We build test instruments for magnet makers and motor workshops. They ask for a benchtop magnet analyzer that turns a magnet past a field probe and plots flux density over angle and height.

1. Parts: ring magnets and small rotors, 5 to 65 mm outside diameter, up to 2 kg. Magnetised height is up to 40 mm; on a shaft or holder its top may stand 150 mm above the holding device.
2. Fields up to 2 T, on the outer surface and on the top face. The machine's own parts must not disturb the reading. The probe weighs up to 0.1 kg.
3. The part turns at 30 rpm, with angle read to 0.05°. Height and distance from the part are driven by the computer in steps of 0.05 mm or finer; height moves at 50 mm/s.
4. The remaining horizontal position is set once per part type, readable to 0.2 mm.
5. The gap between probe and magnet stays within 0.05 mm over a turn and over the magnet's height.
6. Hands work beside the probe: no driven slide may press with more than 150 N. The probe must not drop when power fails. An emergency stop is required.
7. Bench space 550 wide, 600 deep and 800 mm high, mains and computer leads aside; at most 30 kg.
8. 230 V through an IEC C14 inlet, USB to the computer, safety to IEC 61010-1.
9. Workshop laboratory, 15 to 30 °C, with magnetic grit about.
10. 30 a year, at a works cost of about €5,000.

The maker has a general machine shop with turning, milling, grinding and sheet metal. Its regular suppliers do castings, extrusions, mouldings, gear cutting, plating, painting and circuit boards.

## Design

**What the scan asks for**

Three motions run under the computer: the part's angle, the probe's height and its distance from the part. The fourth is set once per part type, so it needs a scale but no motor.

The measuring forces are almost nil. The real load case is a hand under the descending probe. The limit is 150 N, and the carriage's weight counts towards it.

**Where the sideways motion goes**

One layout fixes the column and puts the sideways drive on the lift. That drive's rails, runners, screw, nut and motor weigh about 1.3 kg, and its seat and blocks about as much again. The lift would then come down with some 26 N more. With no drag in its screw that makes 135 + 26 = 161 N, past the limit.

I move the whole column instead. Its drive hangs under the deck, and two legs reach the column's foot through slots 14 mm wide, 80 mm between centres. The lift then carries only about 2.5 kg.

The strip between the slots is 10 mm thick and would twist. A 16 mm bed screwed beneath it makes it about (16³ + 10³) / 10³ = 5 times as stiff, even counted as two loose plates. The same bed carries the rails.

The travels are 125 mm sideways and 290 mm up. The sensing element goes from 26 mm beyond the spindle's axis to 99 mm before it, and to 196 mm above the jaws.

**One drive set, used twice**

A toothed belt would be cheaper. With a 20-tooth, 2 mm pulley, though, one full step of a 200-step motor moves 40 / 200 = 0.2 mm. A 12 × 4 ball screw gives 0.02 mm, and 50 mm/s is only 750 rpm.

Both axes use the same blocks, yoke, coupling, 0.55 N m stepper and size 15 rails, which keeps the part count and the cost down. A matched pair of angular-contact bearings holds the screw at the motor end. The far bearing floats, so the screw can grow.

The drivers' current limits the thrust. The shift's is set to 0.5 A, the lift's to 0.4 A, because its weight pushes too. For the lift:
- Motor torque: 0.55 × 0.4 / 2 / √2 = 0.078 N m, less 0.03 N m drag.
- Thrust: 0.048 × 2π / 0.004 × 0.9 = 68 N.
- Downwards, with 25 N of weight: 93 N. Lifting needs about 25 N.
- Downwards with no drag: 0.078 × 2π / 0.004 × 0.9 + 25 = 135 N. At 0.5 A it would be 162 N, past the limit.

The shift has no weight to add. It presses with 95 N, or 137 N with no drag.

The weight turns the screw back with 25 × 0.004 / 2π = 0.016 N m. A 0.3 N m power-off brake holds it.

**A column that keeps fingers out**

The column is an aluminium channel 80 mm wide with a fixed front cover. The lift's table passes round the cover through two 8 mm gaps, too narrow for a finger. An extrusion would suit the section, but 30 columns of 487 mm are only 15 m a year, too little for a die. Column and cover are milled from flat bar.

Each rail seat has a milled datum rib. Both rails are pushed against it and the end blocks straddle it, so alignment comes from one cut.

**Turning the magnet without a motor beneath it**

Collets for 5 to 65 mm would make a large, costly set. A bought 100 mm three-jaw chuck covers the range. Its stepped top jaws take up to 39 mm as fitted, and 37 to 75 mm turned round. I make these jaws from stainless steel, to keep the chuck's hardened steel away from the magnet.

Magnets that the jaws would cover, or whose top face is scanned, stand on a holder. Its blank comes with the machine, turned from 6061: a 30 mm stem for the jaws and a 60 mm head. The workshop turns the head to fit the magnet's bore and leave its outside free, and copies the blank for further part types. At full length it carries the magnet about 110 mm above the jaws, so a 40 mm one ends at 150 mm.

A motor in line under the spindle needs 48 mm plus a 26 mm coupling, and only 55 mm is free above the floor. It stands 99 mm behind instead and drives by a 20:60 belt. Chuck and part have about 0.005 kg m², so reaching 30 rpm in half a second takes 0.03 N m. The drive gives about 0.5 N m continuously.

The spindle runs in two 20 × 42 × 12 angular-contact bearings, 48 mm between centres. Two steel spacers, ground together, keep their preload. Four set screws in the adapter shift the chuck on a pilot with 0.3 mm of play until a pin in the jaws runs true. A 5,000-line encoder on the spindle's tail gives 20,000 counts, or 0.018°.

**The hand-set direction**

A fourth motor drive would add cost and load the lift. I use a dovetail slide with 70 mm of travel, a brass gib, and a rack and 12-tooth pinion that move it 18.8 mm a turn. A vernier reads 0.1 mm, and a knob locks the slide.

**Arm and probe**

The arm is aluminium, 12 × 10 mm. Its weakest section is at the 5.5 mm hole under its clamping knob. With 135 N under the hanging probe, the lift's push at 0.4 A without drag, 156 mm away, the stress is 135 × 156 / (6.5 × 10² / 6) = 194 MPa, against a yield of at least 240 MPa. Swivelled out, capped and pushed fully through its clamp, the probe ends 268 mm from the hole: 135 × 268 / (6.5 × 10² / 6) = 334 MPa, which would bend the arm. Unless a test shows that the clamp slips first, the arm must be made thicker at that hole.

The probe's clamp swivels a quarter turn each way, for side and face. The Hall stem leaves 47 mm between its element and its ferrule, enough to pass a 40 mm magnet closely. A clear acrylic cap protects it when idle.

**Plate and sheet at thirty a year**

Castings would need patterns and still have to be machined. Structural pieces are therefore milled or turned from 6061, and panels and small plates are laser-cut from 5052. A steel deck would weigh 7 kg more than the aluminium one and take the machine past 30 kg.

Dowels locate the main joints. Where two dowels join the same two pieces, the second sits in a short slot, so hole distances need not match. The spindle is stainless, ground on journal, tail and flange face in one setting.

**Power and moving leads**

An enclosed 24 V supply and one control board lie on the floor plate. The stop opens a relay that feeds all drivers and the brake; only the reset button closes it again. Mains terminals are covered, and the panels and deck are earthed.

The column's three cables hang in a free loop behind the box and end in one plug. The probe's lead clips along the arm to a front socket.

**Building and servicing it**

The sideways drive and the spindle go under the deck first, then the walls. The lift is built and cabled on the bench, lowered through the slots and screwed to its saddle. It is set parallel to the spindle within 0.03 per 100 mm, with foil under the legs. The front panel opens while wired, on service loops. The floor's mains and earth leads have them too; its plugs for motors, sensors and USB are pulled first. Slide, arm, chuck and probe follow.

**Check against the brief**

- Part sizes: met, up to 75 mm diameter. The height that the jaws cover cannot be scanned; such magnets need a holder.
- 2 kg part, 30 rpm: met by the torque above.
- 150 mm standing height: met, 196 mm.
- 2 T and a 0.1 kg probe: met by the sensor's range and the lift's spare thrust. Disturbance is to be tested, since the chuck is steel. The aluminium holder lifts the magnet up to some 130 mm clear of that steel; the test shows how far it may be shortened.
- Top face: met with a holder. Swivelled, the element gets no lower than 17 mm above the jaws, so the face should stand 25 mm above them. On the largest parts, radii beyond about 16 mm are set with the hand slide.
- Angle 0.018° (limit 0.05°), steps 0.02 mm (0.05 mm), vernier 0.1 mm (0.2 mm): met. Lift speed of 50 mm/s: to be tested at the reduced current.
- Gap within 0.05 mm: to be tested. The lift's setting takes 0.012 mm over 40 mm; a scroll chuck also centres differently at other diameters. That is often 0.05 mm or more, so the four set screws must true each part type afresh, on its empty holder or its own shaft. Unlike the other set screws, these go in without thread locker.
- Hand force: to be tested. By calculation the lift presses with 93 N and the shift with 95 N; with no drag it would be 135 and 137 N. No drop and emergency stop: met.
- Space: met, about 518 mm wide with the capped probe pushed fully through its clamp and swivelled out, 500 deep and 710 high, within 550 × 600 × 800 mm.
- Mass: met on an estimate of 25 kg against 30 kg.
- C14 and USB: met. IEC 61010-1: missed while the deck's slots let a finger in; the rest is to be tested.
- Grit: missed. The angular-contact bearings are sealed and a skirt covers the spindle's opening, but the deck's slots are open, and let a finger in beside the moving foot. Bellows on both sides of the foot must cover them; their folded length and drag are to be worked out. The column's two 8 mm gaps also let grit reach its rails and screw, and need brush strips.
- 15 to 30 °C: not shown. The Hall sensor's drift and the heat of motors and supply in the box have still to be calculated.
- Cost: not costed; the parts list must be priced against €5,000 before release. Shared drives, a bought chuck and the hand slide serve it.

Only the controller keeps the probe off the chuck; no mechanical stop does. This stays open: the lift needs a stop that can be set for each part type.

**A finger in the slots**

In the model that follows, the slots are still bare. It can't be released before the bellows cover them.

design.py (build123d, millimetres) builds the pieces and their assembly, and ends with product, the parts list, where each made piece names the folder of its shop programs. Its other words: bodies: what moves as one, the first standing still; joins: how the copies of a body hold; joints: a tree, each at 0 in the pose drawn; stops: copies that meet at the end of a range; couples: gears, screws, belts and cables; cables: drawn only; order: each copy with the way it comes from, and how far; show: about six seconds of the product at work; beside: lies by the product; carries: the load of its use; yearly: how many are made in a year; spec: the ratings, loads, sizes and flows of such a product; drives: what moves each axis; tools: tool points with their payload. Part 1 of 5:

FILE: design.py
"""Benchtop magnet analyzer: a chuck turns the magnet past a Hall probe, which a column carries up, down and sideways."""
import math
from collections import namedtuple
from functools import cache

from build123d import *


# ---------------------------------------------------------------- screws and holes
PITCH = {2.5: 0.45, 3: 0.5, 4: 0.7, 5: 0.8, 8: 1.25}
TAP_DRILL = {2.5: 2.05, 3: 2.5, 4: 3.3, 5: 4.2, 8: 6.8}
CLEARANCE = {2.5: 2.9, 3: 3.4, 4: 4.5, 5: 5.5, 8: 9}
COUNTERBORE = {2.5: 5, 3: 6, 4: 8, 5: 9.5, 8: 13.5}
CAP_HEAD = {2.5: (4.5, 2), 3: (5.5, 2.5), 4: (7, 3), 5: (8.5, 4), 8: (13, 6)}  # ISO 4762: diameter, key
BUTTON_HEAD = {2.5: (4.7, 1.4, 1.5), 3: (5.7, 1.65, 2), 4: (7.6, 2.2, 2.5), 5: (9.5, 2.75, 3)}  # ISO 7380: diameter, height, key
NUT = {3: (5.5, 2.4), 4: (7, 3.2), 5: (8, 4.7)}  # ISO 4032: across flats, height
DOWEL_D, DOWEL_IN, DOWEL_ROOM = 4, 6, 0.5  # ISO 2338 m6: how far it stands in each piece, and the room under it
DOWEL_SLOT_W, DOWEL_SLOT_RUN = DOWEL_D + 0.04, 2  # a slot that points at the first dowel takes the second, whatever their distance
REAM_STOCK, REAM_ROOM = 0.1, 0.7  # what a reamer takes a side, and the drilled hole under a blind reamed one
DRILL_POINT = 140
RUN_OUT = 2  # pitches of drilled hole under a blind thread
LEAD_IN = 0.4  # chamfer at seats and shaft ends
UP, DOWN, LEFT, RIGHT, FRONT, BACK = (0, 0, 1), (0, 0, -1), (-1, 0, 0), (1, 0, 0), (0, -1, 0), (0, 1, 0)
ON_BASE = (Align.CENTER, Align.CENTER, Align.MIN)

# ---------------------------------------------------------------- base
FOOT_H, FLOOR_T, WALL_H, WALL_T, PANEL_T = 12, 3, 105, 12, 2  # the box under the deck
DECK_W, DECK_T, DECK_BACK = 442, 10, 116
DECK_FRONT, DECK_CORNER = -214, 0.5
FLOOR_Z = FOOT_H + FLOOR_T
UNDER_Z = FLOOR_Z + WALL_H
DECK_Z = UNDER_Z + DECK_T
WALL_Z = FLOOR_Z + WALL_H / 2
SIDE_X, REAR_Y, CROSS_Y = (DECK_W - WALL_T) / 2, DECK_BACK - WALL_T / 2, -15
SPAN = DECK_W - 2 * WALL_T
SCREW_PITCH = 100
ROW_X = [k * SCREW_PITCH for k in range(-2, 3)]
ROW_Y = [(DECK_BACK + DECK_FRONT) / 2 + (k - 1.5) * SCREW_PITCH for k in range(4)]
FLOOR_ROW_X = [-60, 60]
CORNER_Z = (-25, 25)  # screws at the walls' ends
SLOT_FROM, SLOT_TO, SLOT_W, SLOT_PITCH, SLOT_MID_Y = -163, 73, 14, 80, 46
VENT_W, VENT_L, VENT_PITCH, VENTS, VENT_Y, INLET_VENTS, INLET_VENT_Y = 6, 56, 16, 7, -115, 4, -167
WINDOW_H, WINDOW_R, WINDOWS = 64, 8, [(-186, -146), (-98, 10), (62, 186)]  # cable ways in the cross wall
INLET_PANEL_AT, INLET_WINDOW, INLET_PANEL_SIZE, INLET_PANEL_PITCH = (-80, 75), (82, 54), (102, 72), (92, 48)  # y, z on the left wall
INLET_AT, USB_AT, INLET_EARTH_AT = ((INLET_PANEL_AT[0] + y, INLET_PANEL_AT[1] + z) for y, z in ((15, 0), (-26, 0), (-10, -18)))
USB_CUT, USB_PITCH = (12, 13), 29
LIFT_SOCKET_AT, LIFT_SOCKET_HOLE, LIFT_SOCKET_ROOM = (110, 50), 20.2, 32  # x, z on the rear wall
PANEL_GAP, PANEL_FLANGE = 0.5, 16  # the front panel is folded back along both long edges
PANEL_H, PANEL_FOLD_W = WALL_H - 2 * PANEL_GAP, SPAN - 2 * PANEL_GAP
PANEL_EAR_H = PANEL_H - 5 * PANEL_T
STOP_AT, RESET_AT, SOCKET_AT, FRONT_EARTH_AT = (-150, 82), (-105, 82), (-60, 70), (-195, 82)  # x, z on the front panel
STOP_HOLE, RESET_HOLE, SOCKET_HOLE = 22.3, 16.2, 16.2
FEET = [(x, y) for x in (-192, 192) for y in (-188, 88)]
SUPPLY_AT, EARTH_AT, MAINS_CLIP_AT = (-135, -125), (-197, -40), (-141.5, -40)
CLIP_BAND_T, CLIP_BAND_W, CLIP_TO_SCREW, CLIP_TO_END, CORD_GRIP_BORE, MAINS_CLIP_BORE = 1.2, 10, 8, 13, 8, 5  # P-clips, measured from the bore's edge
BOARD_AT, BOARD_W, BOARD_L, BOARD_T, BOARD_EDGE, STANDOFF_H = (12, -118), 160, 130, 1.6, 5, 8
BOARD_Z = FLOOR_Z + STANDOFF_H
BOARD_HOLES = [(k * (BOARD_W / 2 - BOARD_EDGE), j * (BOARD_L / 2 - BOARD_EDGE)) for k in (-1, 0, 1) for j in (-1, 1)]
BOARD_PLUGS = {"supply": (-72, 42), "stop": (-72, -8), "reset": (-72, -22), "shift motor": (-33, 57), "lift motor": (17, 57), "spindle motor": (48, 57),
               "shift left": (73, 42), "shift right": (73, 28), "lift top": (73, 14), "lift bottom": (73, 0),
               "encoder": (73, -18), "probe": (40, -57), "usb": (-45, -36)}  # where each cable meets the board

# ---------------------------------------------------------------- screw unit of shift and lift
# Its frame: x across, y along the screw toward the motor, z up from the seat; the origin is under the screw's shoulder.
RAIL_GAUGE, RAIL_W, RAIL_H, RAIL_PITCH, RAIL_SINK = 36, 15, 10, 40, 4.5  # miniature profile rail, size 15
RIB_W, RIB_H = RAIL_GAUGE - RAIL_W, 1.5  # the seat's datum rib: both rails are pushed against it, and the three blocks straddle it
RIB_WAY, RIB_WAY_H = RIB_W + 0.06, RIB_H + 0.5  # with room for the anodised coat of rib and block
RUNNER_W, RUNNER_H, RUNNER_L, RUNNER_STEEL, RUNNER_GAP, RUNNER_HOLES = 32, 16, 58.8, 43.4, 4, 25
SCREW_Z, SCREW_D, SCREW_LEAD = 32, 12, 4  # ball screw 12 x 4
JOURNAL_D, JOURNAL_L, JOURNAL_THREAD, DRIVE_END_D, DRIVE_END_L, TAIL_D, TAIL_L = 10, 36, 16, 8, 15, 8, 10
NUT_D, NUT_L, NUT_FLANGE_D, NUT_FLANGE_T, NUT_FLATS, NUT_PCD = 24, 30, 40, 10, 30, 32
FIXED_BEARING, TAIL_BEARING = (10, 26, 8), (8, 22, 7)  # 7000, a pair back to back; 608
SHIM_T = 0.5  # behind each pair of bearings, chosen so that its cover clamps the outer rings
BLOCK_W, BLOCK_H, BLOCK_CHAMFER, BLOCK_LIP, BLOCK_BOLTS, BLOCK_SINK, TAIL_T, TAIL_RECESS = 71, 60, 1, 4, 42, 30.5, 14, 1
BLOCK_T = BLOCK_LIP + 2 * FIXED_BEARING[2]
TAIL_FLOAT, TAIL_LIP_BORE = 0.5, 19  # the tail bearing floats in front of its shoulder
LIP_BORE, CAP_SIZE, CAP_T, CAP_PITCH = 22, (32, 36), 3, (22, 26)
SPACER_D, SPACER_L, LOCK_NUT_D, LOCK_NUT_L = 14, 6, 18, 8
COUPLING_D, COUPLING_L, COUPLING_Y, COUPLING_SCREW = 20, 26, 38, 4
COUPLING_RELIEF_D, COUPLING_RELIEF_L = 9, 7.8  # its bore is relieved under the slits: the shafts bear in the hubs only
MOTOR_Y, MOTOR_PLATE_T, MOTOR_BOLTS = 77, 12, 48
MOTOR_S, MOTOR_L, MOTOR_PITCH, MOTOR_PILOT, MOTOR_SHAFT, MOTOR_SHAFT_L, MOTOR_FLAT = 42.3, 48, 31, 22, 5, 24, 0.5  # NEMA 17
BRAKE_L = 32
YOKE_W, YOKE_L, YOKE_H, YOKE_WALL, YOKE_WAY, YOKE_FLOOR, YOKE_CORNER, RUNNER_AT = 70, 80, 32, 31, 22, 8, 5.5, 50
YOKE_TOP = RUNNER_H + YOKE_H
YOKE_BOLTS, YOKE_DOWELS = [(x, y) for x in (-21, 21) for y in (25, 72)], [(x, RUNNER_AT) for x in (-21, 21)]
YOKE_RIB = ((RUNNER_W - RAIL_GAUGE) / 2, 1.5)  # from and to: its left flank bears on the master runner
BUFFER_D, BUFFER_PITCH, BUFFER_STUD, SHORT_BUFFER, LONG_BUFFER = 10, 60, 6, 6, 16
SENSOR_L, SENSOR_W, SENSOR_BASE, SENSOR_H, SENSOR_PRONG, SENSOR_GAP, SENSOR_HOLES = 24, 14, 6, 14, 6, 4, [(14, -4), (14, 4)]
DOG_T, DOG_W, DOG_PITCH = 1.5, 20, 10

# ---------------------------------------------------------------- shift, under the deck
COLUMN_X, SHIFT_RANGE = 5, (-110, 15)
SHIFT_RAIL_L, SHIFT_RAIL_X = 200, -36
BED_W, BED_T, BED_GAUGE, BED_ROWS, BED_DOWELS = SLOT_PITCH - SLOT_W, 16, 54, range(-225, 56, 70), [(0, -200), (0, 30)]  # under the strip between the slots
SEAT_Z = UNDER_Z - BED_T
SADDLE_T, SADDLE_W, LEG_T, LEG_L, LEG_GAUGE, LEG_PITCH = 8, 60, 10, 50, 81, 30
SHIFT_DOG_FROM, SHIFT_DOG_TO, SHIFT_DOG_BOLT, SHIFT_DOG_DROP = -12, -48, -18, 10
FOOT_W, FOOT_L, FOOT_T, FOOT_GAP = 100, 100, 12, 1
FOOT_Z = DECK_Z + FOOT_GAP
LEG_H = FOOT_Z - SEAT_Z + YOKE_TOP
CHEEK_T, CHEEK_H, CHEEK_TOE, CHEEK_TOE_H, CHEEK_TOP = 10, 98, 30, 13, 73
CHEEK_FOOT_BOLTS, CHEEK_COLUMN_BOLTS = (42, 66, 90), (22, 46, 70)

# ---------------------------------------------------------------- lift
COLUMN_Z = FOOT_Z + FOOT_T
COLUMN_W, COVER_T, COVER_EDGE, COVER_SCREWS = 80, 3, 1, 60
COVER_LINES = [(12, 0.25), (23.5, 0.8), (34, 0.25)]  # vee grooves on each half of the cover: place, depth
COVER_LIP, COLUMN_SIDE = 7.5, 47.5  # they leave the table a slot of 8, too narrow for a finger
COLUMN_BACK, COLUMN_WALL, COLUMN_END_BOLTS, COLUMN_DOWELS = 8, 4, 16, 60
SEAT_Y = COVER_T + BLOCK_H
LIFT_SHOULDER_Z, LIFT_YOKE_Z, LIFT_RAIL_L, LIFT_RAIL_Z = 553, 378, 360, 366
COLUMN_L = LIFT_SHOULDER_Z + MOTOR_Y - COLUMN_Z
SENSOR_Y, SENSOR_Z = 35, (227, 527)
CLIP_Z, CLIP_T, CLIP_L, CLIP_BOLT, CORD_GRIP_AT = (330, 385, 440), 8, 34, -11, (8, 272)  # cable clips and cord grip on the back
TABLE_W, TABLE_L, TABLE_T, WING_INSIDE, WING_H = 105, 68, 7, 82, 21
CARRIAGE_Z, CARRIAGE_H, CARRIAGE_T, CARRIAGE_PITCH = 429, 112, 10, (93, 54)
WING_DOWELS = [(side * CARRIAGE_PITCH[0] / 2, -15) for side in (-1, 1)]
WING_Y = SEAT_Y - YOKE_TOP - WING_H
LIFT_DOG_Z, LIFT_DOG_Y, LIFT_DOG_EDGE, LIFT_DOG_GAP, LIFT_DOG_BLADE, LIFT_DOG_CRANK = 431, 4, 5, 3, 10, (8, 20)

# ---------------------------------------------------------------- hand slide
SLIDE_W = 40
FLANGE_Z, FLANGE_SIZE, FLANGE_T, FLANGE_PITCH = 413, (56, 60), 8, (48, 50)
FLANGE_Y = WING_Y - CARRIAGE_T
UPRIGHT_Y = FLANGE_Y - FLANGE_T
UPRIGHT_FROM, UPRIGHT_STEP, UPRIGHT_TO, UPRIGHT_DEEP, UPRIGHT_HEAD = 373, 430, 455, 42, 30
UPRIGHT_BOLTS, UPRIGHT_DOWELS = [(x, z) for x in (-12, 12) for z in (0, 21)], [(0, -25), (0, 25)]
SLIDE_BACK = UPRIGHT_Y - UPRIGHT_DEEP
SHELF_Z, SHELF_T, SHELF_L, SHELF_LET_IN, SHELF_BOLTS = 393, 10, 114, 3, 20
BASE_Z = SHELF_Z + SHELF_T
BASE_L, BASE_H, CHANNEL_W, CHANNEL_FLOOR = 124, 19, 10, 3.5
BASE_BOLTS, BASE_DOWELS = [(x, y) for x in (-13, 13) for y in (-24, -79)], [(-13, -36), (13, -67)]
DOVETAIL_W, DOVETAIL_H, DOVETAIL_ANGLE, DOVETAIL_RELIEF = 24, 6, 60, 0.3
WAY_FILM = 0.005  # the gib is set without play and its screws are locked by nuts: the ways run on a film of grease
GIB_T, GIB_GAP, GIB_SEAT, GIB_SCREW_L, GIB_SCREWS = 2.5, 0.3, 1, 10, [-12 - 34 * k for k in range(4)]
GIB_SCREW_DROP = 3.5  # under the slider: the scale passes over the lock nuts, however their corners stand
SLIDER_Z = BASE_Z + BASE_H + WAY_FILM
SLIDER_L, SLIDER_T, SLIDE_TRAVEL = 114, 8, 70
MODULE, PINION_TEETH, PINION_SHIFT, PINION_W, BACKLASH, PINION_AT = 0.5, 12, 0.3, 9.8, 0.04, (-108, 7.5)
RACK_W, RACK_L, RACK_BOLTS = 8, 95, (-49, -99)
RACK_H = SLIDER_Z - BASE_Z - PINION_AT[1] - MODULE * (PINION_TEETH / 2 + PINION_SHIFT - 1)
RACK_WAY, FLAT_L = RACK_W + 0.2, 6
SHAFT_D, SHAFT_RIGHT, SHAFT_LEFT, SHAFT_FLAT = 5, 14, 50, 0.5
SLEEVE_D, SLEEVE_L, SLEEVE_SEAT = 9, 16, 8
SLEEVE_SCREW_X = -(SLIDE_W + CHANNEL_W) / 4
WHEEL_D, WHEEL_L, WHEEL_HUB, WHEEL_HUB_L, WHEEL_GAP, WHEEL_BORE_L, WHEEL_SCREW = 28, 11, 13, 10, 0.2, 15, 5
WHEEL_BLEND, WHEEL_RIM, WHEEL_FACE_RIM, WHEEL_TURN = 3.5, 2, 3, -60  # radii at the hub and at both rims; the set screw looks forward and up
WHEEL_SEAM_Z, WHEEL_SEAM_W, WHEEL_SEAM_D = 2.5, 0.4, WHEEL_HUB - 0.6  # the fine groove round its hub
LOCK_SIZE, LOCK_Y, LOCK_RELIEF, LOCK_BOLTS, LOCK_DROP = (24, 18, 21), -13, 0.5, 9, 4
STOP_SCREW_Z = 9
RULE_T, RULE_GAP, TICK_W, TICK_DEEP, RULE_ZERO = 1, 0.05, 0.15, 0.3, -99  # scale and vernier on the slide's right
SCALE_TICKS, SCALE_SIZE, SCALE_PITCH, VERNIER_STEP, VERNIER_SIZE, VERNIER_PITCH, VERNIER_DROP = 80, (106, 7.8), 96, 0.9, (21, 13.5), 13, 9.5

# ---------------------------------------------------------------- arm and probe
ARM_Y, ARM_W, ARM_H, ARM_TAIL, ARM_REACH = -108, 12, 10, 18, 141.5
LEAD_CLIP_X, LEAD_CLIP_T = (30, 95), 2  # on the arm's back: in use they take the probe's lead away from the chuck
ARM_BLOCK_BACK, ARM_BLOCK_FRONT, ARM_BLOCK_H, ARM_GROOVE, ARM_BLOCK_BOLTS = 23, -41, 20, 7, (15, -30)
ARM_WAY, FORK_W, RELIEF_D, SHELF_WAY = ARM_W + 0.1, ARM_W + 0.2, 3.2, SHELF_T + 0.1
ARM_BLOCK_Z = SLIDER_Z + SLIDER_T
ARM_Z = ARM_BLOCK_Z + ARM_BLOCK_H - ARM_GROOVE + ARM_H / 2
FORK_CHEEK, CLAMP_FROM, CLAMP_TO, FORK_DEEP, PROBE_OFFSET = 6, -8, 32.5, 5.5, 14.5
CLAMP_W = FORK_W + 2 * FORK_CHEEK
PIVOT_WASHER_T, PIVOT_WASHER_NOSE, PIVOT_WASHER_TAIL = 1.5, 3, 16  # a washer whose tail is screwed to the arm keeps the swivel from turning its knob
KNOB_D, KNOB_L, KNOB_HUB, KNOB_HUB_L, KNOB_FLUTES = 23, 9.5, 16, 7, 16
LOCK_KNOB_D, LOCK_KNOB_L = 20, 9
GRIP_D, GRIP_L, GRIP_BELOW, GRIP_NECK, GRIP_NECK_L, GRIP_RIM, GRIP_RIM_L = 15.5, 61, 26.5, 13, 6, 16.5, 2
GRIP_COLLAR_L = 1.5  # under the neck: a loosened probe stops on it with the whole bore still bearing
CAP_BORE, NOSE_D, NOSE_L, NOZZLE_D, NOZZLE_L, GRIP_BORE = 11.5, 11.3, 10.5, 7.5, 7, 5
O_RING_BORE, O_RING_CORD, O_RING_GROOVE, O_RING_Z = 9, 1.5, 2, -5  # the O-ring that holds the cap on the grip's nose
PROBE_LEAD_D, LEAD_WAY_D, LEAD_WAY_Z, BUSH_D, BUSH_L = 4.2, 6.5, 6, 8, 8  # the lead's way and the rubber bush that grips it
FERRULE_D, FERRULE_OUT, STEM_W, STEM_T, STEM_L = 5.6, 4, 4, 1, 50
PROBE_CAP_L, PROBE_CAP_END = 80, 5
PLUG_AT, PLUG_LEAN = (61, -70, 388), 21

# ---------------------------------------------------------------- spindle
SPINDLE_AT, CHUCK_TURN = (150, -155), 250
SPINDLE_BEARING, SPINDLE_SPAN = (20, 42, 12), 36  # 7004, a pair back to back
HOUSING_D, HOUSING_L, HOUSING_FLANGE_D, HOUSING_FLANGE_T, HOUSING_PILOT, HOUSING_LIP, HOUSING_MOUTH = 60, 50, 82, 8, 50, 3, 36
HOUSING_PCD, DRIVE_PLATE_PCD = 70, 51
HOUSING_Z = UNDER_Z - HOUSING_L
STACK = 2 * SPINDLE_BEARING[2] + SPINDLE_SPAN
SHOULDER_D, SHOULDER_L, SPINDLE_FLANGE_D, SPINDLE_FLANGE_T, SPINDLE_PILOT, SPINDLE_PILOT_L, SPINDLE_PCD = 26, 9, 48, 8, 20, 3, 36
SPINDLE_THREAD_L, SPINDLE_RELIEF, SPINDLE_TAIL_D, SPINDLE_TAIL_L, SPINDLE_FLAT = 8, 2, 8, 50, 0.5
SPINDLE_NUT_D, SPINDLE_NUT_L, INNER_SPACER_D, OUTER_SPACER_BORE = 32, 6, 26, 36
ADAPTER_Z = HOUSING_Z + STACK + SHOULDER_L + SPINDLE_FLANGE_T
ADAPTER_T, SKIRT_D, SKIRT_BORE, SKIRT_L, SPIGOT_L = 12, 70, 53, 16, 3
TRUE_PLAY, TRUE_SCREW_L = 0.3, 10  # the adapter's screws are done up snug; four set screws then move it on its pilot until a pin in the jaws runs true
DRIVE_PLATE_T, DRIVE_PLATE_W, DRIVE_PLATE_BACK, BELT_TAKE_UP = 6, 82, 124, 3
POST_D, POSTS = 12, [(-33, 72), (33, 72)]
MOTOR_TEETH, SPINDLE_TEETH, BELT_PITCH, BELT_W, BELT_TEETH, BELT_CENTRES = 20, 60, 2, 6, 140, 99.182  # GT2 belt, 280 long
PULLEY_Z, PULLEY_L, PULLEY_HUB_L = HOUSING_Z - 9, 16, 7
PILLAR_L, PILLAR_PITCH, ENCODER_PLATE_SIZE, ENCODER_PLATE_T, ENCODER_PLATE_BORE = 20, 64, (76, 68), 3, 14
ENCODER_Z = HOUSING_Z - DRIVE_PLATE_T - PILLAR_L - ENCODER_PLATE_T
ENCODER_D, ENCODER_L, ENCODER_GAP, ENCODER_HUB, ENCODER_COLLAR = 38, 15, 1, 15, 6
TETHER_T, TETHER_W, TETHER_LEGS, TETHER_PITCH, TETHER_L, TETHER_HOLE = 0.3, 8, 44, 56, 66, 4.5  # the encoder rides on the spindle; its spring tether only keeps it from turning

# ---------------------------------------------------------------- chuck: bought, with stainless top jaws of the maker's own
CHUCK_Z = ADAPTER_Z + ADAPTER_T
CHUCK_D, CHUCK_H, CHUCK_EDGE, CHUCK_BOLT_ANGLE = 100, 58, 1, -30
CHUCK_RECESS, CHUCK_PCD = 72, 84  # the standard back of a 100 mm scroll chuck
CHUCK_BORE, HUB_D, HUB_END, CEILING, COVER_PLATE_T, COVER_RING_D, COVER_PCD, COVER_NOTCH = 20, 34, 9, 44, 5, 44, 28, 8
JAW_W, JAW_NECK, JAW_PLAY, WAY_FLOOR, RIB_FROM, RIB_TO = 14, 8, 0.06, 40.7, 47.5, 52.5
SCROLL_LEAD, RIDGE_W, RIDGE_H, RIDGE_FROM, RIDGE_TO, SCROLL_LAND, SCROLL_PLAY = 6, 2.9, 3.3, 19, 34.2, 35, 0.06
JAW_FROM, JAW_TO, JAW_FOOT, JAW_TOP, TOOTH_H, TOOTH_T, TOOTH_RADII, TOOTH_LEAN = 4.5, 42, 44.2, 61, 3.2, 2.9, (16, 40), 0.038
JAW_PITCH, TENON_AT, TENON_WAY, TENON_H, JAW_TRAVEL = 21, 23, 6, 2, 19
JAW_BOLTS = (TENON_AT - JAW_PITCH / 2, TENON_AT + JAW_PITCH / 2)  # even about the tenon: the top jaws turn round for parts of 37 to 75
TOP_JAW_PLAY = 0.1  # at tenon and tongue, for the scatter of the bought master jaws
TENON_W, TENON_DEEP = TENON_WAY - TOP_JAW_PLAY, TENON_H + 0.3
TONGUE_W, TONGUE_H = 7, 1.5  # along each master jaw
TONGUE_WAY, TONGUE_DEEP = TONGUE_W + TOP_JAW_PLAY, TONGUE_H + 0.3
TOP_JAW_H, TOP_JAW_STEP, TOP_JAW_STEP_H, TOP_JAW_NOSE, TOP_JAW_HEEL, TOP_JAW_GRIP = 20, 27.5, 13.5, 0.6, 3, 9
KEY_Z, KEY_ANGLE, KEY_HEAD_D, KEY_FACE, KEY_SQUARE, KEY_SQUARE_L = 26, 60, 22, 48.6, 8, 6
WRENCH_AT, WRENCH_D, WRENCH_L, WRENCH_CORNERS, WRENCH_TIP, WRENCH_BAR_D, WRENCH_BAR_L = (100, -280), 12, 80, 10, 10, 6, 100  # the chuck's key, DIN 79 square, on the bench
HOLDER_AT, HOLDER_D, HOLDER_L, HOLDER_HEAD_D, HOLDER_HEAD_L = (30, -280), 30, 115, 60, 30  # the blank for a magnet's holder, beside the key
KEY_GROOVE_R, KEY_GROOVE_W, KEY_GROOVE_D, KEY_COLLAR, KEY_NECK_D, KEY_PILOT_D, KEY_PILOT_END = 42, 4.2, 14, 36.2, 11, 6, 14
BEVEL_MODULE, RING_TEETH, KEY_TEETH, BEVEL_FROM, BEVEL_TO, BEVEL_ADDENDUM, BEVEL_BACKLASH, RING_CUTTER = 2, 33, 8, 27, 33.5, 0.85, 0.15, 60
PITCH_CONE = math.atan(KEY_TEETH / RING_TEETH)
CONE_DISTANCE = BEVEL_MODULE * math.hypot(KEY_TEETH, RING_TEETH) / 2
BEVEL_PRESSURE = math.radians(31.5)
RING_TIP_CONE = PITCH_CONE - math.atan(BEVEL_ADDENDUM * BEVEL_MODULE / CONE_DISTANCE)
RING_ROOT_CONE = PITCH_CONE + math.atan((math.pi * BEVEL_MODULE / 2 + BEVEL_BACKLASH) / 2 / math.tan(BEVEL_PRESSURE) / CONE_DISTANCE)

# ---------------------------------------------------------------- where the groups stand
SHIFT_YOKE_X = COLUMN_X - YOKE_L / 2
SHIFT_SHOULDER_X = SHIFT_YOKE_X + YOKE_L + SHIFT_RANGE[1] + SHORT_BUFFER + BLOCK_LIP
SHIFT_TAIL_X = SHIFT_YOKE_X + SHIFT_RANGE[0] - LONG_BUFFER
LIFT_RANGE = (COLUMN_Z + TAIL_T + LONG_BUFFER - LIFT_YOKE_Z, LIFT_SHOULDER_Z - BLOCK_LIP - SHORT_BUFFER - YOKE_L - LIFT_YOKE_Z)
Unit = namedtuple("Unit", "place yoke tail rail rail_length")  # a screw unit: its frame, and y of yoke, tail block's face and rail's middle
SHIFT = Unit(Location(Plane((SHIFT_SHOULDER_X, SLOT_MID_Y, SEAT_Z), x_dir=BACK, z_dir=DOWN)),
             SHIFT_YOKE_X - SHIFT_SHOULDER_X, SHIFT_TAIL_X - SHIFT_SHOULDER_X, SHIFT_RAIL_X - SHIFT_SHOULDER_X, SHIFT_RAIL_L)
LIFT = Unit(Location(Plane((COLUMN_X, SEAT_Y, LIFT_SHOULDER_Z), x_dir=RIGHT, z_dir=FRONT)),
            LIFT_YOKE_Z - LIFT_SHOULDER_Z, COLUMN_Z + TAIL_T - LIFT_SHOULDER_Z, LIFT_RAIL_Z - LIFT_SHOULDER_Z, LIFT_RAIL_L)
SHIFT_DOG_Z = SEAT_Z - YOKE_TOP - SADDLE_T - SHIFT_DOG_DROP - DOG_T / 2
SENSOR_LEAD = DOG_W / 2 - 2  # the shift's dog enters the beam 2 before the buffers touch
LIFT_DOG_RISE = (sum(SENSOR_Z) - sum(LIFT_RANGE)) / 2 - LIFT_DOG_Z  # the lift's blade is cranked up, and enters either beam 5 before them
SHIFT_SENSORS = [Location(Plane((COLUMN_X + end + side * SENSOR_LEAD, CROSS_Y + WALL_T / 2, SHIFT_DOG_Z), x_dir=(side, 0, 0), z_dir=BACK))
                 for end, side in zip(SHIFT_RANGE, (-1, 1))]
LIFT_SENSORS = [Location(Plane((COLUMN_X - COLUMN_W / 2, SENSOR_Y, z), x_dir=UP, z_dir=LEFT)) for z in SENSOR_Z]
AT_DECK, AT_FLOOR = Pos(0, 0, UNDER_Z), Pos(0, 0, FOOT_H)
AT_SIDE_WALL, AT_INLET_WALL = Pos(SIDE_X, 0, WALL_Z), Pos(-SIDE_X, 0, WALL_Z)
AT_REAR_WALL, AT_CROSS_WALL = Pos(0, REAR_Y, WALL_Z), Pos(0, CROSS_Y, WALL_Z)
AT_FRONT_PANEL = Location(Plane((0, DECK_FRONT + PANEL_T, 0), x_dir=RIGHT, z_dir=FRONT))
AT_INLET_PANEL = Location(Plane((-DECK_W / 2 - PANEL_T, 0, 0), x_dir=BACK, z_dir=RIGHT))
AT_SUPPLY, AT_BOARD = Pos(*SUPPLY_AT, FLOOR_Z) * Rot(0, 0, 90), Pos(*BOARD_AT, BOARD_Z)
AT_SADDLE = SHIFT.place * Pos(0, SHIFT.yoke, YOKE_TOP)
AT_FOOT = Pos(COLUMN_X, 0, FOOT_Z)
AT_CHEEKS = [Pos(COLUMN_X + side * (FOOT_W - CHEEK_T) / 2, 0, COLUMN_Z) for side in (-1, 1)]
AT_COLUMN, AT_COVER = Pos(COLUMN_X, SEAT_Y, COLUMN_Z), Pos(COLUMN_X, 0, COLUMN_Z)
AT_TABLE = LIFT.place * Pos(0, CARRIAGE_Z - LIFT_SHOULDER_Z, YOKE_TOP)
AT_CARRIAGE = Location(Plane((COLUMN_X, WING_Y, CARRIAGE_Z), x_dir=RIGHT, z_dir=FRONT))
AT_FLANGE = Location(Plane((COLUMN_X, FLANGE_Y, FLANGE_Z), x_dir=RIGHT, z_dir=FRONT))
AT_UPRIGHT = Pos(COLUMN_X, UPRIGHT_Y, FLANGE_Z)
AT_SHELF, AT_BASE, AT_SLIDER = (Pos(COLUMN_X, SLIDE_BACK, z) for z in (SHELF_Z, BASE_Z, SLIDER_Z))
AT_PINION = AT_BASE * Pos(0, *PINION_AT) * Rot(0, -90, 0) * Rot(0, 0, WHEEL_TURN)  # its z points left, to the knob
AT_SCALE = AT_SLIDER * Location(Plane((SLIDE_W / 2, RULE_ZERO + SCALE_TICKS / 2, RULE_GAP), x_dir=BACK, z_dir=RIGHT))
AT_VERNIER = AT_BASE * Location(Plane((SLIDE_W / 2, RULE_ZERO + 5 * VERNIER_STEP, BASE_H - RULE_GAP), x_dir=FRONT, z_dir=RIGHT))
AT_LOCK = AT_SLIDER * Pos(-SLIDE_W / 2, LOCK_Y, 0)
AT_ARM_BLOCK, AT_ARM = Pos(COLUMN_X, ARM_Y, ARM_BLOCK_Z), Pos(COLUMN_X, ARM_Y, ARM_Z)
AT_CLAMP = AT_ARM * Pos(ARM_REACH, (ARM_W - FORK_W) / 2, 0)  # the pivot knob draws the fork's rear cheek onto the arm
AT_PROBE = AT_CLAMP * Pos(PROBE_OFFSET, 0, -GRIP_BELOW)
AT_HOUSING, AT_DRIVE_PLATE = Pos(*SPINDLE_AT, HOUSING_Z), Pos(*SPINDLE_AT, HOUSING_Z - DRIVE_PLATE_T)
AT_ENCODER_PLATE = Pos(*SPINDLE_AT, ENCODER_Z)
AT_ADAPTER, AT_CHUCK = (Pos(*SPINDLE_AT, z) * Rot(0, 0, CHUCK_TURN) for z in (ADAPTER_Z, CHUCK_Z))
AT_JAWS = [AT_CHUCK * Rot(0, 0, 120 * k) for k in range(3)]
AT_KEYS = [jaw * Rot(0, 0, KEY_ANGLE) * Pos(0, 0, KEY_Z) * Rot(0, 90, 0) for jaw in AT_JAWS]  # z runs outward from the cones' apex

# ---------------------------------------------------------------- holes
Drilled = namedtuple("Drilled", "at way d depth kind through sink sink_d")
Slotted = namedtuple("Slotted", "at way along depth through")


def clear(m, points, way, depth, sink=0):
    """Clearance holes for screws of size m, with a counterbore that is sink deep."""
    return [Drilled(Vector(p), Vector(way), CLEARANCE[m], depth, "drill", True, sink, COUNTERBORE[m]) for p in points]


def tapped(m, points, way, depth, through=False, sink=0):
    return [Drilled(Vector(p), Vector(way), m, depth, "tap", through, sink, COUNTERBORE[m]) for p in points]


def plain(d, points, way, depth, kind="drill", through=True):
    """Drilled, reamed or bored holes; kind "flat" has a flat bottom."""
    return [Drilled(Vector(p), Vector(way), d, depth, kind, through, 0, 0) for p in points]


def doweled(points, way, through=0):
    """Reamed holes for dowels: blind, or through that thickness."""
    return plain(DOWEL_D, points, way, through or DOWEL_IN + DOWEL_ROOM, "ream", bool(through))


def slotted(dowels, z, way, through=0):
    """The slot for the second of two dowels, in the face at z: blind, or through that thickness."""
    first, second = map(Vector, level(dowels, z))
    return Slotted(second, Vector(way), (second - first).normalized(), through or DOWEL_IN + DOWEL_ROOM, bool(through))


def grid(a, b):
    return [(x, y) for x in (-a / 2, a / 2) for y in (-b / 2, b / 2)]


def polar(r, angle):
    return r * math.cos(math.radians(angle)), r * math.sin(math.radians(angle))


def ring(pcd, count, start=0):
    return [polar(pcd / 2, start + 360 * k / count) for k in range(count)]


def level(points, z, by=(0, 0)):
    return [(x + by[0], y + by[1], z) for x, y in points]


def seen_from(frame, place, points):
    """Points that are given in place, as they lie in frame."""
    return [(frame.inverse() * place * Pos(p)).position for p in points]


def rail_screws(unit):
    count = int(unit.rail_length // RAIL_PITCH)
    return [(side * RAIL_GAUGE / 2, unit.rail + (k - (count - 1) / 2) * RAIL_PITCH) for side in (-1, 1) for k in range(count)]


def block_screws(unit):
    rows = [(BLOCK_BOLTS, BLOCK_T / 2 - BLOCK_LIP), (BLOCK_BOLTS, unit.tail - TAIL_T / 2), (MOTOR_BOLTS, MOTOR_Y - MOTOR_PLATE_T / 2)]
    return [(side * pitch / 2, y) for pitch, y in rows for side in (-1, 1)]


def pair(pitch, y, z):
    return [(-pitch / 2, y, z), (pitch / 2, y, z)]


def sensor_screws(frame, sensors):
    return [p for sensor in sensors for p in seen_from(frame, sensor, level(SENSOR_HOLES, 0))]


def wall_edges(floor_row):
    return {"top": tapped(5, [(x, 0, WALL_H / 2) for x in ROW_X], DOWN, 12),
            "bottom": tapped(5, [(x, 0, -WALL_H / 2) for x in floor_row], UP, 12),
            "ends": [h for side, way in ((-1, RIGHT), (1, LEFT)) for h in tapped(5, [(side * SPAN / 2, 0, z) for z in CORNER_Z], way, 12)]}


def side_holes(side):
    return {"corners": clear(5, [(side * WALL_T / 2, y, z) for y in (REAR_Y, CROSS_Y) for z in CORNER_Z], (-side, 0, 0), WALL_T, 5.4),
            "top": tapped(5, [(0, y, WALL_H / 2) for y in ROW_Y], DOWN, 12),
            "bottom": tapped(5, [(0, y, -WALL_H / 2) for y in ROW_Y], UP, 12),
            "panel": tapped(4, [(0, DECK_FRONT + PANEL_T, z) for z in CORNER_Z], BACK, 10)}


SIDE_ROWS = [(side * SIDE_X, y) for side in (-1, 1) for y in ROW_Y]
INLET_PANEL_SCREWS = level(grid(*INLET_PANEL_PITCH), 0, INLET_PANEL_AT)
LIFT_SOCKET_SEAT = [(LIFT_SOCKET_AT[0], -WALL_T / 2, LIFT_SOCKET_AT[1] - WALL_Z)]
CORD_GRIP_SCREW, MAINS_CLIP_SCREW = (bore / 2 + CLIP_TO_SCREW for bore in (CORD_GRIP_BORE, MAINS_CLIP_BORE))
BED_SCREWS = [(side * BED_GAUGE / 2, y) for side in (-1, 1) for y in BED_ROWS]
LEG_SCREWS = grid(LEG_GAUGE, LEG_PITCH)
RUNNER_SCREWS = [(side * RAIL_GAUGE / 2 + x, RUNNER_AT + y) for side in (-1, 1) for x, y in grid(RUNNER_HOLES, RUNNER_HOLES)]
SHIFT_DOG_SCREWS = [(SHIFT_DOG_BOLT, YOKE_L / 2 + side * DOG_PITCH / 2) for side in (-1, 1)]
CARRIAGE_DOWELS = [(x, z + FLANGE_Z - CARRIAGE_Z) for x, z in UPRIGHT_DOWELS]
TABLE_DOWELS = [(x, y + LIFT_YOKE_Z - CARRIAGE_Z) for x, y in YOKE_DOWELS]
SADDLE_DOWELS = [(side * LEG_GAUGE / 2, YOKE_L / 2) for side in (-1, 1)]
FOOT_DOWELS = [(side * COLUMN_DOWELS / 2, SEAT_Y + COLUMN_BACK / 2) for side in (-1, 1)]
SCALE_SCREWS, VERNIER_SCREWS = pair(SCALE_PITCH, SCALE_SIZE[1] / 2, 0), pair(VERNIER_PITCH, VERNIER_DROP, 0)
CHUCK_BOLTS = ring(CHUCK_PCD, 3, CHUCK_BOLT_ANGLE)
STOP_SCREW_Y = LOCK_Y - LOCK_SIZE[1] / 2 - SLIDE_TRAVEL - CAP_HEAD[3][0] / 2
DOVETAIL_RUN = 1 / math.tan(math.radians(DOVETAIL_ANGLE))
GIB_SCREW_X = DOVETAIL_W / 2 - (DOVETAIL_H - GIB_SCREW_DROP) * DOVETAIL_RUN + GIB_T - GIB_SEAT
HOLES = {
    "Deck": {"walls": clear(5, level(SIDE_ROWS + [(x, y) for y in (REAR_Y, CROSS_Y) for x in ROW_X], DECK_T), DOWN, DECK_T, 5.4),
             "posts": clear(5, level(POSTS, DECK_T, SPINDLE_AT), DOWN, DECK_T, 5.4),
             "bed": tapped(4, seen_from(AT_DECK, SHIFT.place, level(BED_SCREWS, -BED_T)), UP, 6.6),
             "dowels": doweled(seen_from(AT_DECK, SHIFT.place, level(BED_DOWELS, -BED_T)), UP),
             "housing": tapped(4, level(ring(HOUSING_PCD, 4, 45), 0, SPINDLE_AT), UP, 6.6),
             "earth": tapped(4, [(*EARTH_AT, 0)], UP, 6.6),
             "pilot": plain(HOUSING_PILOT, [(*SPINDLE_AT, 0)], UP, DECK_T, "bore")},
    "Bed": {"deck": clear(4, level(BED_SCREWS, 0), DOWN, BED_T, 5.5), "dowels": doweled(level(BED_DOWELS[:1], -BED_T), UP),
            "rails": tapped(3, level(rail_screws(SHIFT), 0), DOWN, 6), "blocks": tapped(4, level(block_screws(SHIFT), 0), DOWN, 8)},
    "Side wall": side_holes(1),
    "Inlet wall": {**side_holes(-1), "inlet": tapped(3, [(-WALL_T / 2, y, z - WALL_Z) for y, z, _ in INLET_PANEL_SCREWS], RIGHT, 7.5)},
    "Rear wall": {**wall_edges(FLOOR_ROW_X), "room": plain(LIFT_SOCKET_ROOM, LIFT_SOCKET_SEAT, BACK, WALL_T - PANEL_T, "mill", False),
                  "socket": plain(LIFT_SOCKET_HOLE, LIFT_SOCKET_SEAT, BACK, WALL_T, "mill")},
    "Cross wall": {**wall_edges(FLOOR_ROW_X), "sensors": tapped(3, sensor_screws(AT_CROSS_WALL, SHIFT_SENSORS), FRONT, 7)},
    "Floor": {"walls": clear(5, level(SIDE_ROWS + [(x, y) for y in (REAR_Y, CROSS_Y) for x in FLOOR_ROW_X], 0), UP, FLOOR_T),
              "feet": clear(5, level(FEET, 0), UP, FLOOR_T),
              "supply": clear(3, level(grid(77, 105), 0, SUPPLY_AT), UP, FLOOR_T),
              "board": clear(3, level(BOARD_HOLES, 0, BOARD_AT), UP, FLOOR_T),
              "mains clip": clear(4, level([MAINS_CLIP_AT], 0, (MAINS_CLIP_SCREW, 0)), UP, FLOOR_T),
              "earth": clear(4, [(*EARTH_AT, 0)], UP, FLOOR_T)},
    "Front panel": {"walls": clear(4, [(side * SIDE_X, WALL_Z + z, PANEL_T) for side in (-1, 1) for z in CORNER_Z], DOWN, PANEL_T),
                    "earth": clear(4, [(*FRONT_EARTH_AT, PANEL_T)], DOWN, PANEL_T),
                    "stop": plain(STOP_HOLE, [(*STOP_AT, PANEL_T)], DOWN, PANEL_T),
                    "reset": plain(RESET_HOLE, [(*RESET_AT, PANEL_T)], DOWN, PANEL_T),
                    "socket": plain(SOCKET_HOLE, [(*SOCKET_AT, PANEL_T)], DOWN, PANEL_T)},
    "Inlet panel": {"wall": clear(3, INLET_PANEL_SCREWS, UP, PANEL_T),
                    "earth": clear(4, [(*INLET_EARTH_AT, 0)], UP, PANEL_T),
                    "inlet": clear(3, level([(-20, 0), (20, 0)], 0, INLET_AT), UP, PANEL_T),
                    "usb": clear(3, level([(0, -USB_PITCH / 2), (0, USB_PITCH / 2)], 0, USB_AT), UP, PANEL_T)},
    "Control board": {"posts": plain(3.2, level(BOARD_HOLES, BOARD_T), DOWN, BOARD_T)},
    "Bearing block": {"seat": clear(4, pair(BLOCK_BOLTS, BLOCK_T / 2 - BLOCK_LIP, BLOCK_H), DOWN, BLOCK_H, BLOCK_SINK),
                      "cover": tapped(4, pair(COVER_SCREWS, BLOCK_T / 2 - BLOCK_LIP, BLOCK_H), DOWN, 8.5),
                      "bearings": plain(FIXED_BEARING[1], [(0, BLOCK_T - BLOCK_LIP, SCREW_Z)], FRONT, BLOCK_T - BLOCK_LIP + SHIM_T, "bore", False),
                      "lip": plain(LIP_BORE, [(0, BLOCK_T - BLOCK_LIP, SCREW_Z)], FRONT, BLOCK_T, "mill"),
                      "cap": tapped(3, [(x, BLOCK_T - BLOCK_LIP, SCREW_Z + z) for x, z in grid(*CAP_PITCH)], FRONT, 7),
                      "buffers": tapped(4, pair(BUFFER_PITCH, -BLOCK_LIP, SCREW_Z), BACK, 8)},
    "Tail block": {"seat": clear(4, pair(BLOCK_BOLTS, -TAIL_T / 2, BLOCK_H), DOWN, BLOCK_H, BLOCK_SINK),
                   "cover": tapped(4, pair(COVER_SCREWS, -TAIL_T / 2, BLOCK_H), DOWN, 8.5),
                   "bearing": plain(TAIL_BEARING[1], [(0, 0, SCREW_Z)], FRONT, TAIL_RECESS + TAIL_BEARING[2] + TAIL_FLOAT, "bore", False),
                   "lip": plain(TAIL_LIP_BORE, [(0, 0, SCREW_Z)], FRONT, TAIL_T, "mill"),
                   "buffers": tapped(4, pair(BUFFER_PITCH, 0, SCREW_Z), FRONT, 8)},
    "Motor plate": {"seat": clear(4, pair(MOTOR_BOLTS, -MOTOR_PLATE_T / 2, BLOCK_H), DOWN, BLOCK_H, BLOCK_SINK),
                    "pilot": plain(MOTOR_PILOT + 0.1, [(0, -MOTOR_PLATE_T, SCREW_Z)], BACK, MOTOR_PLATE_T, "bore"),
                    "motor": clear(3, [(x, -MOTOR_PLATE_T, SCREW_Z + z) for x, z in grid(MOTOR_PITCH, MOTOR_PITCH)], BACK, MOTOR_PLATE_T, 3.5)},
    "Bearing cap": {"block": clear(3, level(grid(*CAP_PITCH), CAP_T), DOWN, CAP_T), "bore": plain(LIP_BORE, [(0, 0, CAP_T)], DOWN, CAP_T)},
    "Yoke": {"outer": clear(3, level([p for p in RUNNER_SCREWS if abs(p[0]) > YOKE_WAY / 2], YOKE_H), DOWN, YOKE_H, YOKE_H - 5),
             "inner": clear(3, level([p for p in RUNNER_SCREWS if abs(p[0]) < YOKE_WAY / 2], YOKE_FLOOR), DOWN, YOKE_FLOOR, YOKE_FLOOR - 5),
             "table": tapped(4, level(YOKE_BOLTS, YOKE_H), DOWN, 10), "dowels": doweled(level(YOKE_DOWELS, YOKE_H), DOWN),
             "nut": plain(NUT_D + 0.04, [(0, 0, SCREW_Z - RUNNER_H)], BACK, YOKE_WALL + 1, "bore", False),
             "flange": tapped(4, [(x, 0, SCREW_Z - RUNNER_H + z) for x, z in ring(NUT_PCD, 4, 45)], BACK, 8)},
    "Saddle": {"yoke": clear(4, level(YOKE_BOLTS, SADDLE_T), DOWN, SADDLE_T, 4.2),
               "legs": clear(4, level(LEG_SCREWS, SADDLE_T, (0, YOKE_L / 2)), DOWN, SADDLE_T, 4.2),
               "dowels": doweled(level(YOKE_DOWELS[:1] + SADDLE_DOWELS[:1], SADDLE_T), DOWN, SADDLE_T),
               "dog": tapped(3, level(SHIFT_DOG_SCREWS, SADDLE_T), DOWN, SADDLE_T, True)},
    "Shift dog": {"saddle": clear(3, level(SHIFT_DOG_SCREWS, DOG_T), DOWN, DOG_T)},
    "Leg": {"saddle": tapped(4, pair(LEG_PITCH, 0, 0), UP, 10), "foot": tapped(4, pair(LEG_PITCH, 0, LEG_H), DOWN, 10),
            "dowels": doweled([(0, 0, 0)], UP) + doweled([(0, 0, LEG_H)], DOWN)},
    "Column foot": {"legs": clear(4, [(x, SLOT_MID_Y + y, FOOT_T) for y, x in LEG_SCREWS], DOWN, FOOT_T, 4.4),
                    "cheeks": clear(4, [p for y in CHEEK_FOOT_BOLTS for p in pair(FOOT_W - CHEEK_T, y, 0)], UP, FOOT_T, 4.4),
                    "column": clear(4, pair(COLUMN_END_BOLTS, SEAT_Y + COLUMN_BACK / 2, 0), UP, FOOT_T, 4.4),
                    "dowels": doweled([(0, SLOT_MID_Y + side * LEG_GAUGE / 2, FOOT_T) for side in (-1, 1)] + level(FOOT_DOWELS[:1], FOOT_T), DOWN, FOOT_T)},
    "Column": {"rails": tapped(3, seen_from(AT_COLUMN, LIFT.place, level(rail_screws(LIFT), -COLUMN_BACK)), FRONT, COLUMN_BACK, True),
               "blocks": tapped(4, seen_from(AT_COLUMN, LIFT.place, level(block_screws(LIFT), -COLUMN_BACK)), FRONT, COLUMN_BACK, True),
               "clips": tapped(3, [(CLIP_BOLT, COLUMN_BACK, z - COLUMN_Z) for z in CLIP_Z], FRONT, 5),
               "cord grip": tapped(4, [(CORD_GRIP_AT[0] - CORD_GRIP_SCREW, COLUMN_BACK, CORD_GRIP_AT[1] - COLUMN_Z)], FRONT, COLUMN_BACK + RIB_H, True),
               "foot": tapped(4, pair(COLUMN_END_BOLTS, COLUMN_BACK / 2, 0), UP, 10), "dowels": doweled(pair(COLUMN_DOWELS, COLUMN_BACK / 2, 0), UP),
               "cheeks": [h for side, way in ((-1, RIGHT), (1, LEFT))
                          for h in tapped(4, [(side * COLUMN_W / 2, COLUMN_BACK / 2, z) for z in CHEEK_COLUMN_BOLTS], way, 9)],
               "sensors": tapped(3, sensor_screws(AT_COLUMN, LIFT_SENSORS), RIGHT, COLUMN_WALL, True)},
    "Column cover": {"blocks": clear(4, pair(COVER_SCREWS, 0, TAIL_T / 2) + pair(COVER_SCREWS, 0, LIFT_SHOULDER_Z - COLUMN_Z + BLOCK_T / 2 - BLOCK_LIP), BACK, COVER_T)},
    "Table": {"yoke": clear(4, level(YOKE_BOLTS, TABLE_T, (0, LIFT_YOKE_Z - CARRIAGE_Z)), DOWN, TABLE_T, 3.5),
              "yoke dowels": doweled(level(TABLE_DOWELS[:1], 0), UP, TABLE_T),
              "wings": tapped(5, level(grid(*CARRIAGE_PITCH), WING_H), DOWN, 10), "dowels": doweled(level(WING_DOWELS, WING_H), DOWN),
              "dog": tapped(3, [(-TABLE_W / 2, LIFT_DOG_Z - CARRIAGE_Z + side * DOG_PITCH / 2, SEAT_Y - YOKE_TOP - LIFT_DOG_Y) for side in (-1, 1)], RIGHT, 7.5)},
    "Lift dog": {"table": clear(3, [(0, side * DOG_PITCH / 2, DOG_T) for side in (-1, 1)], DOWN, DOG_T)},
    "Carriage plate": {"wings": clear(5, level(grid(*CARRIAGE_PITCH), CARRIAGE_T), DOWN, CARRIAGE_T, 5.4),
                       "dowels": doweled(level(WING_DOWELS[:1], 0), UP) + doweled(level(CARRIAGE_DOWELS[:1], CARRIAGE_T), DOWN, CARRIAGE_T),
                       "clip": tapped(3, [(TABLE_W / 2, 0, CARRIAGE_T / 2)], LEFT, 7),
                       "flange": tapped(4, level(grid(*FLANGE_PITCH), CARRIAGE_T, (0, FLANGE_Z - CARRIAGE_Z)), DOWN, CARRIAGE_T, True)},
    "Bracket flange": {"carriage": clear(4, level(grid(*FLANGE_PITCH), FLANGE_T), DOWN, FLANGE_T), "upright": clear(4, level(UPRIGHT_BOLTS, 0), UP, FLANGE_T, 4.2),
                       "dowels": doweled(level(UPRIGHT_DOWELS[:1], FLANGE_T), DOWN, FLANGE_T)},

    "Bracket upright": {"flange": tapped(4, [(x, 0, z) for x, z in UPRIGHT_BOLTS], FRONT, 10), "dowels": doweled([(x, 0, z) for x, z in UPRIGHT_DOWELS], FRONT),
                        "shelf": clear(5, pair(SHELF_BOLTS, 0, SHELF_Z + SHELF_T / 2 - FLANGE_Z), FRONT, UPRIGHT_DEEP - SHELF_LET_IN, 20)},
    "Shelf": {"upright": tapped(5, pair(SHELF_BOLTS, SHELF_LET_IN, SHELF_T / 2), FRONT, 13), "base": clear(4, level(BASE_BOLTS, 0), UP, SHELF_T, 4.4),
              "dowels": doweled(level(BASE_DOWELS[:1], SHELF_T), DOWN, SHELF_T)},
    "Slide base": {"shelf": tapped(4, level(BASE_BOLTS, 0), UP, 8), "dowels": doweled(level(BASE_DOWELS, 0), UP),
                   "sleeve": plain(SLEEVE_SEAT, [(-SLIDE_W / 2, *PINION_AT)], RIGHT, (SLIDE_W - CHANNEL_W) / 2, "ream"),
                   "sleeve screw": tapped(3, [(SLEEVE_SCREW_X, PINION_AT[0], 0)], UP, PINION_AT[1] - SLEEVE_SEAT / 2 + 0.5, True),
                   "journal": plain(SHAFT_D, [(CHANNEL_W / 2, *PINION_AT)], RIGHT, (SLIDE_W - CHANNEL_W) / 2, "ream"),
                   "stop": tapped(3, [(-SLIDE_W / 2, STOP_SCREW_Y, STOP_SCREW_Z)], RIGHT, 7.5),
                   "vernier": tapped(2.5, seen_from(AT_BASE, AT_VERNIER, VERNIER_SCREWS), LEFT, 5),
                   "gib": tapped(3, [(SLIDE_W / 2, y, BASE_H - GIB_SCREW_DROP) for y in GIB_SCREWS], LEFT, 8, True)},
    "Gib": {"seats": plain(3.2, [(DOVETAIL_W / 2 + GIB_T, y, -GIB_SCREW_DROP) for y in GIB_SCREWS], LEFT, DOVETAIL_W / 2 + GIB_T - GIB_SCREW_X, "mill", False)},
    "Slider": {"rack": clear(2.5, [(0, y, SLIDER_T) for y in RACK_BOLTS], DOWN, SLIDER_T, 3.5),
               "arm block": tapped(4, [(0, ARM_Y - SLIDE_BACK + y, SLIDER_T) for y in ARM_BLOCK_BOLTS], DOWN, SLIDER_T, True),
               "scale": tapped(2.5, seen_from(AT_SLIDER, AT_SCALE, SCALE_SCREWS), LEFT, 5),
               "lock": tapped(3, [(-SLIDE_W / 2, LOCK_Y + side * LOCK_BOLTS / 2, SLIDER_T / 2) for side in (-1, 1)], RIGHT, 7.5)},
    "Scale": {"slider": clear(2.5, [(x, y, RULE_T) for x, y, _ in SCALE_SCREWS], DOWN, RULE_T)},
    "Vernier": {"base": clear(2.5, [(x, y, RULE_T) for x, y, _ in VERNIER_SCREWS], DOWN, RULE_T)},
    "Rack": {"slider": tapped(2.5, [(0, y, 0) for y in RACK_BOLTS], DOWN, 4.5)},
    "Lock block": {"slider": clear(3, [(-LOCK_SIZE[0], side * LOCK_BOLTS / 2, SLIDER_T / 2) for side in (-1, 1)], RIGHT, LOCK_SIZE[0], 10),
                   "knob": tapped(4, [(-LOCK_SIZE[0], 0, -LOCK_DROP)], RIGHT, LOCK_SIZE[0] - LOCK_RELIEF, True)},
    "Drive knob": {"screw": tapped(3, [(WHEEL_HUB / 2, 0, WHEEL_SCREW)], LEFT, (WHEEL_HUB - SHAFT_D) / 2 + 0.5, True)},
    "Arm block": {"slider": clear(4, [(0, y, ARM_BLOCK_H) for y in ARM_BLOCK_BOLTS], DOWN, ARM_BLOCK_H, 6.5),
                  "knob": tapped(5, [(0, 0, ARM_BLOCK_H - ARM_GROOVE)], DOWN, ARM_BLOCK_H - ARM_GROOVE, True)},
    "Arm": {"knob": clear(5, [(0, 0, ARM_H / 2)], DOWN, ARM_H), "pivot": tapped(5, [(ARM_REACH, ARM_W / 2, 0)], FRONT, ARM_W, True),
            "washer": tapped(3, [(ARM_REACH - PIVOT_WASHER_TAIL, ARM_W / 2, 0)], FRONT, 7),
            "clips": tapped(3, [(x, ARM_W / 2, 0) for x in LEAD_CLIP_X], FRONT, 7)},
    "Pivot washer": {"knob": clear(5, [(0, 0, PIVOT_WASHER_T)], DOWN, PIVOT_WASHER_T), "tail": clear(3, [(-PIVOT_WASHER_TAIL, 0, PIVOT_WASHER_T)], DOWN, PIVOT_WASHER_T)},
    "Probe grip": {"screw": tapped(3, [(0, -GRIP_NECK / 2, GRIP_L - GRIP_RIM_L - GRIP_NECK_L / 2)], BACK, (GRIP_NECK - BUSH_D) / 2 + 0.5, True)},
    "Probe clamp": {"probe": plain(GRIP_D + 0.1, [(PROBE_OFFSET, 0, ARM_H / 2)], DOWN, ARM_H, "bore"),
                    "pivot": plain(5.1, [(0, CLAMP_W / 2, 0)], FRONT, CLAMP_W),
                    "knob": tapped(5, [(CLAMP_TO, 0, 0)], LEFT, CLAMP_TO - PROBE_OFFSET - GRIP_D / 2 + 1, True)},
    "Spindle housing": {"deck": clear(4, level(ring(HOUSING_PCD, 4, 45), HOUSING_L - HOUSING_FLANGE_T), UP, HOUSING_FLANGE_T, 1.5),
                        "plate": tapped(4, level(ring(DRIVE_PLATE_PCD, 4, 45), 0), UP, 8)},
    "Spindle": {"adapter": tapped(5, level(ring(SPINDLE_PCD, 3, CHUCK_TURN), ADAPTER_Z - HOUSING_Z), DOWN, SPINDLE_FLANGE_T, True)},
    "Chuck adapter": {"spindle": clear(5, level(ring(SPINDLE_PCD, 3), ADAPTER_T + SPIGOT_L), DOWN, ADAPTER_T + SPIGOT_L, 6.5),
                      "true": [h for x, y in ring(2, 4, 45) for h in tapped(5, [(x * SKIRT_D / 2, y * SKIRT_D / 2, -SPINDLE_FLANGE_T / 2)], (-x, -y, 0), (SKIRT_D - SKIRT_BORE) / 2 + 0.5, True)],
                      "chuck": tapped(8, level(CHUCK_BOLTS, ADAPTER_T), DOWN, ADAPTER_T, True)},
    "Drive plate": {"housing": clear(4, level(ring(DRIVE_PLATE_PCD, 4, 45), 0), UP, DRIVE_PLATE_T),
                    "posts": clear(5, level(POSTS, 0), UP, DRIVE_PLATE_T),
                    "pillars": tapped(4, pair(PILLAR_PITCH, 0, 0), UP, DRIVE_PLATE_T, True),
                    "mouth": plain(HOUSING_MOUTH, [(0, 0, 0)], UP, DRIVE_PLATE_T, "mill")},
    "Post": {"plate": tapped(5, [(0, 0, 0)], UP, 13), "deck": tapped(5, [(0, 0, HOUSING_L)], DOWN, 13)},
    "Encoder plate": {"pillars": clear(4, pair(PILLAR_PITCH, 0, 0), UP, ENCODER_PLATE_T),
                      "encoder": tapped(3, [(0, side * TETHER_PITCH / 2, 0) for side in (-1, 1)], UP, ENCODER_PLATE_T, True),
                      "shaft": plain(ENCODER_PLATE_BORE, [(0, 0, 0)], UP, ENCODER_PLATE_T)},
    "Chuck body": {"adapter": clear(8, level(CHUCK_BOLTS, CHUCK_H), DOWN, CHUCK_H, 8.5),
                   "cover": tapped(3, level(ring(COVER_PCD, 3), HUB_END), UP, 8),
                   "pins": tapped(4, level(ring(2 * KEY_GROOVE_R, 3, KEY_ANGLE), 0), UP, KEY_Z - KEY_HEAD_D / 2 + 0.5, True, 6.5),
                   "keys": [h for u in ring(2, 3, KEY_ANGLE) for h in
                            plain(KEY_HEAD_D, [(u[0] * CHUCK_D / 2, u[1] * CHUCK_D / 2, KEY_Z)], (-u[0], -u[1], 0), (CHUCK_D - CHUCK_RECESS) / 2 + 2, "ream")
                            + plain(KEY_PILOT_D, [(u[0] * HUB_D / 2, u[1] * HUB_D / 2, KEY_Z)], (-u[0], -u[1], 0), (HUB_D - CHUCK_BORE) / 2 + 0.5, "ream")]},
    "Chuck cover": {"hub": clear(3, level(ring(COVER_PCD, 3), 0), UP, COVER_PLATE_T, 2.5)},
    "Master jaw": {"top jaw": tapped(4, [(x, 0, JAW_TOP + TONGUE_H) for x in JAW_BOLTS], DOWN, 10)},
    "Top jaw": {"master": [h for x, top in zip(JAW_BOLTS, (TOP_JAW_H, TOP_JAW_STEP_H)) for h in clear(4, [(x, 0, top)], DOWN, top, top - TOP_JAW_GRIP)]},
}
for name, side in (("Left cheek", -1), ("Right cheek", 1)):
    HOLES[name] = {"foot": tapped(4, [(0, y, 0) for y in CHEEK_FOOT_BOLTS], UP, 10),
                   "column": clear(4, [(side * CHEEK_T / 2, SEAT_Y + COLUMN_BACK / 2, z) for z in CHEEK_COLUMN_BOLTS], (-side, 0, 0), CHEEK_T, 4.4)}
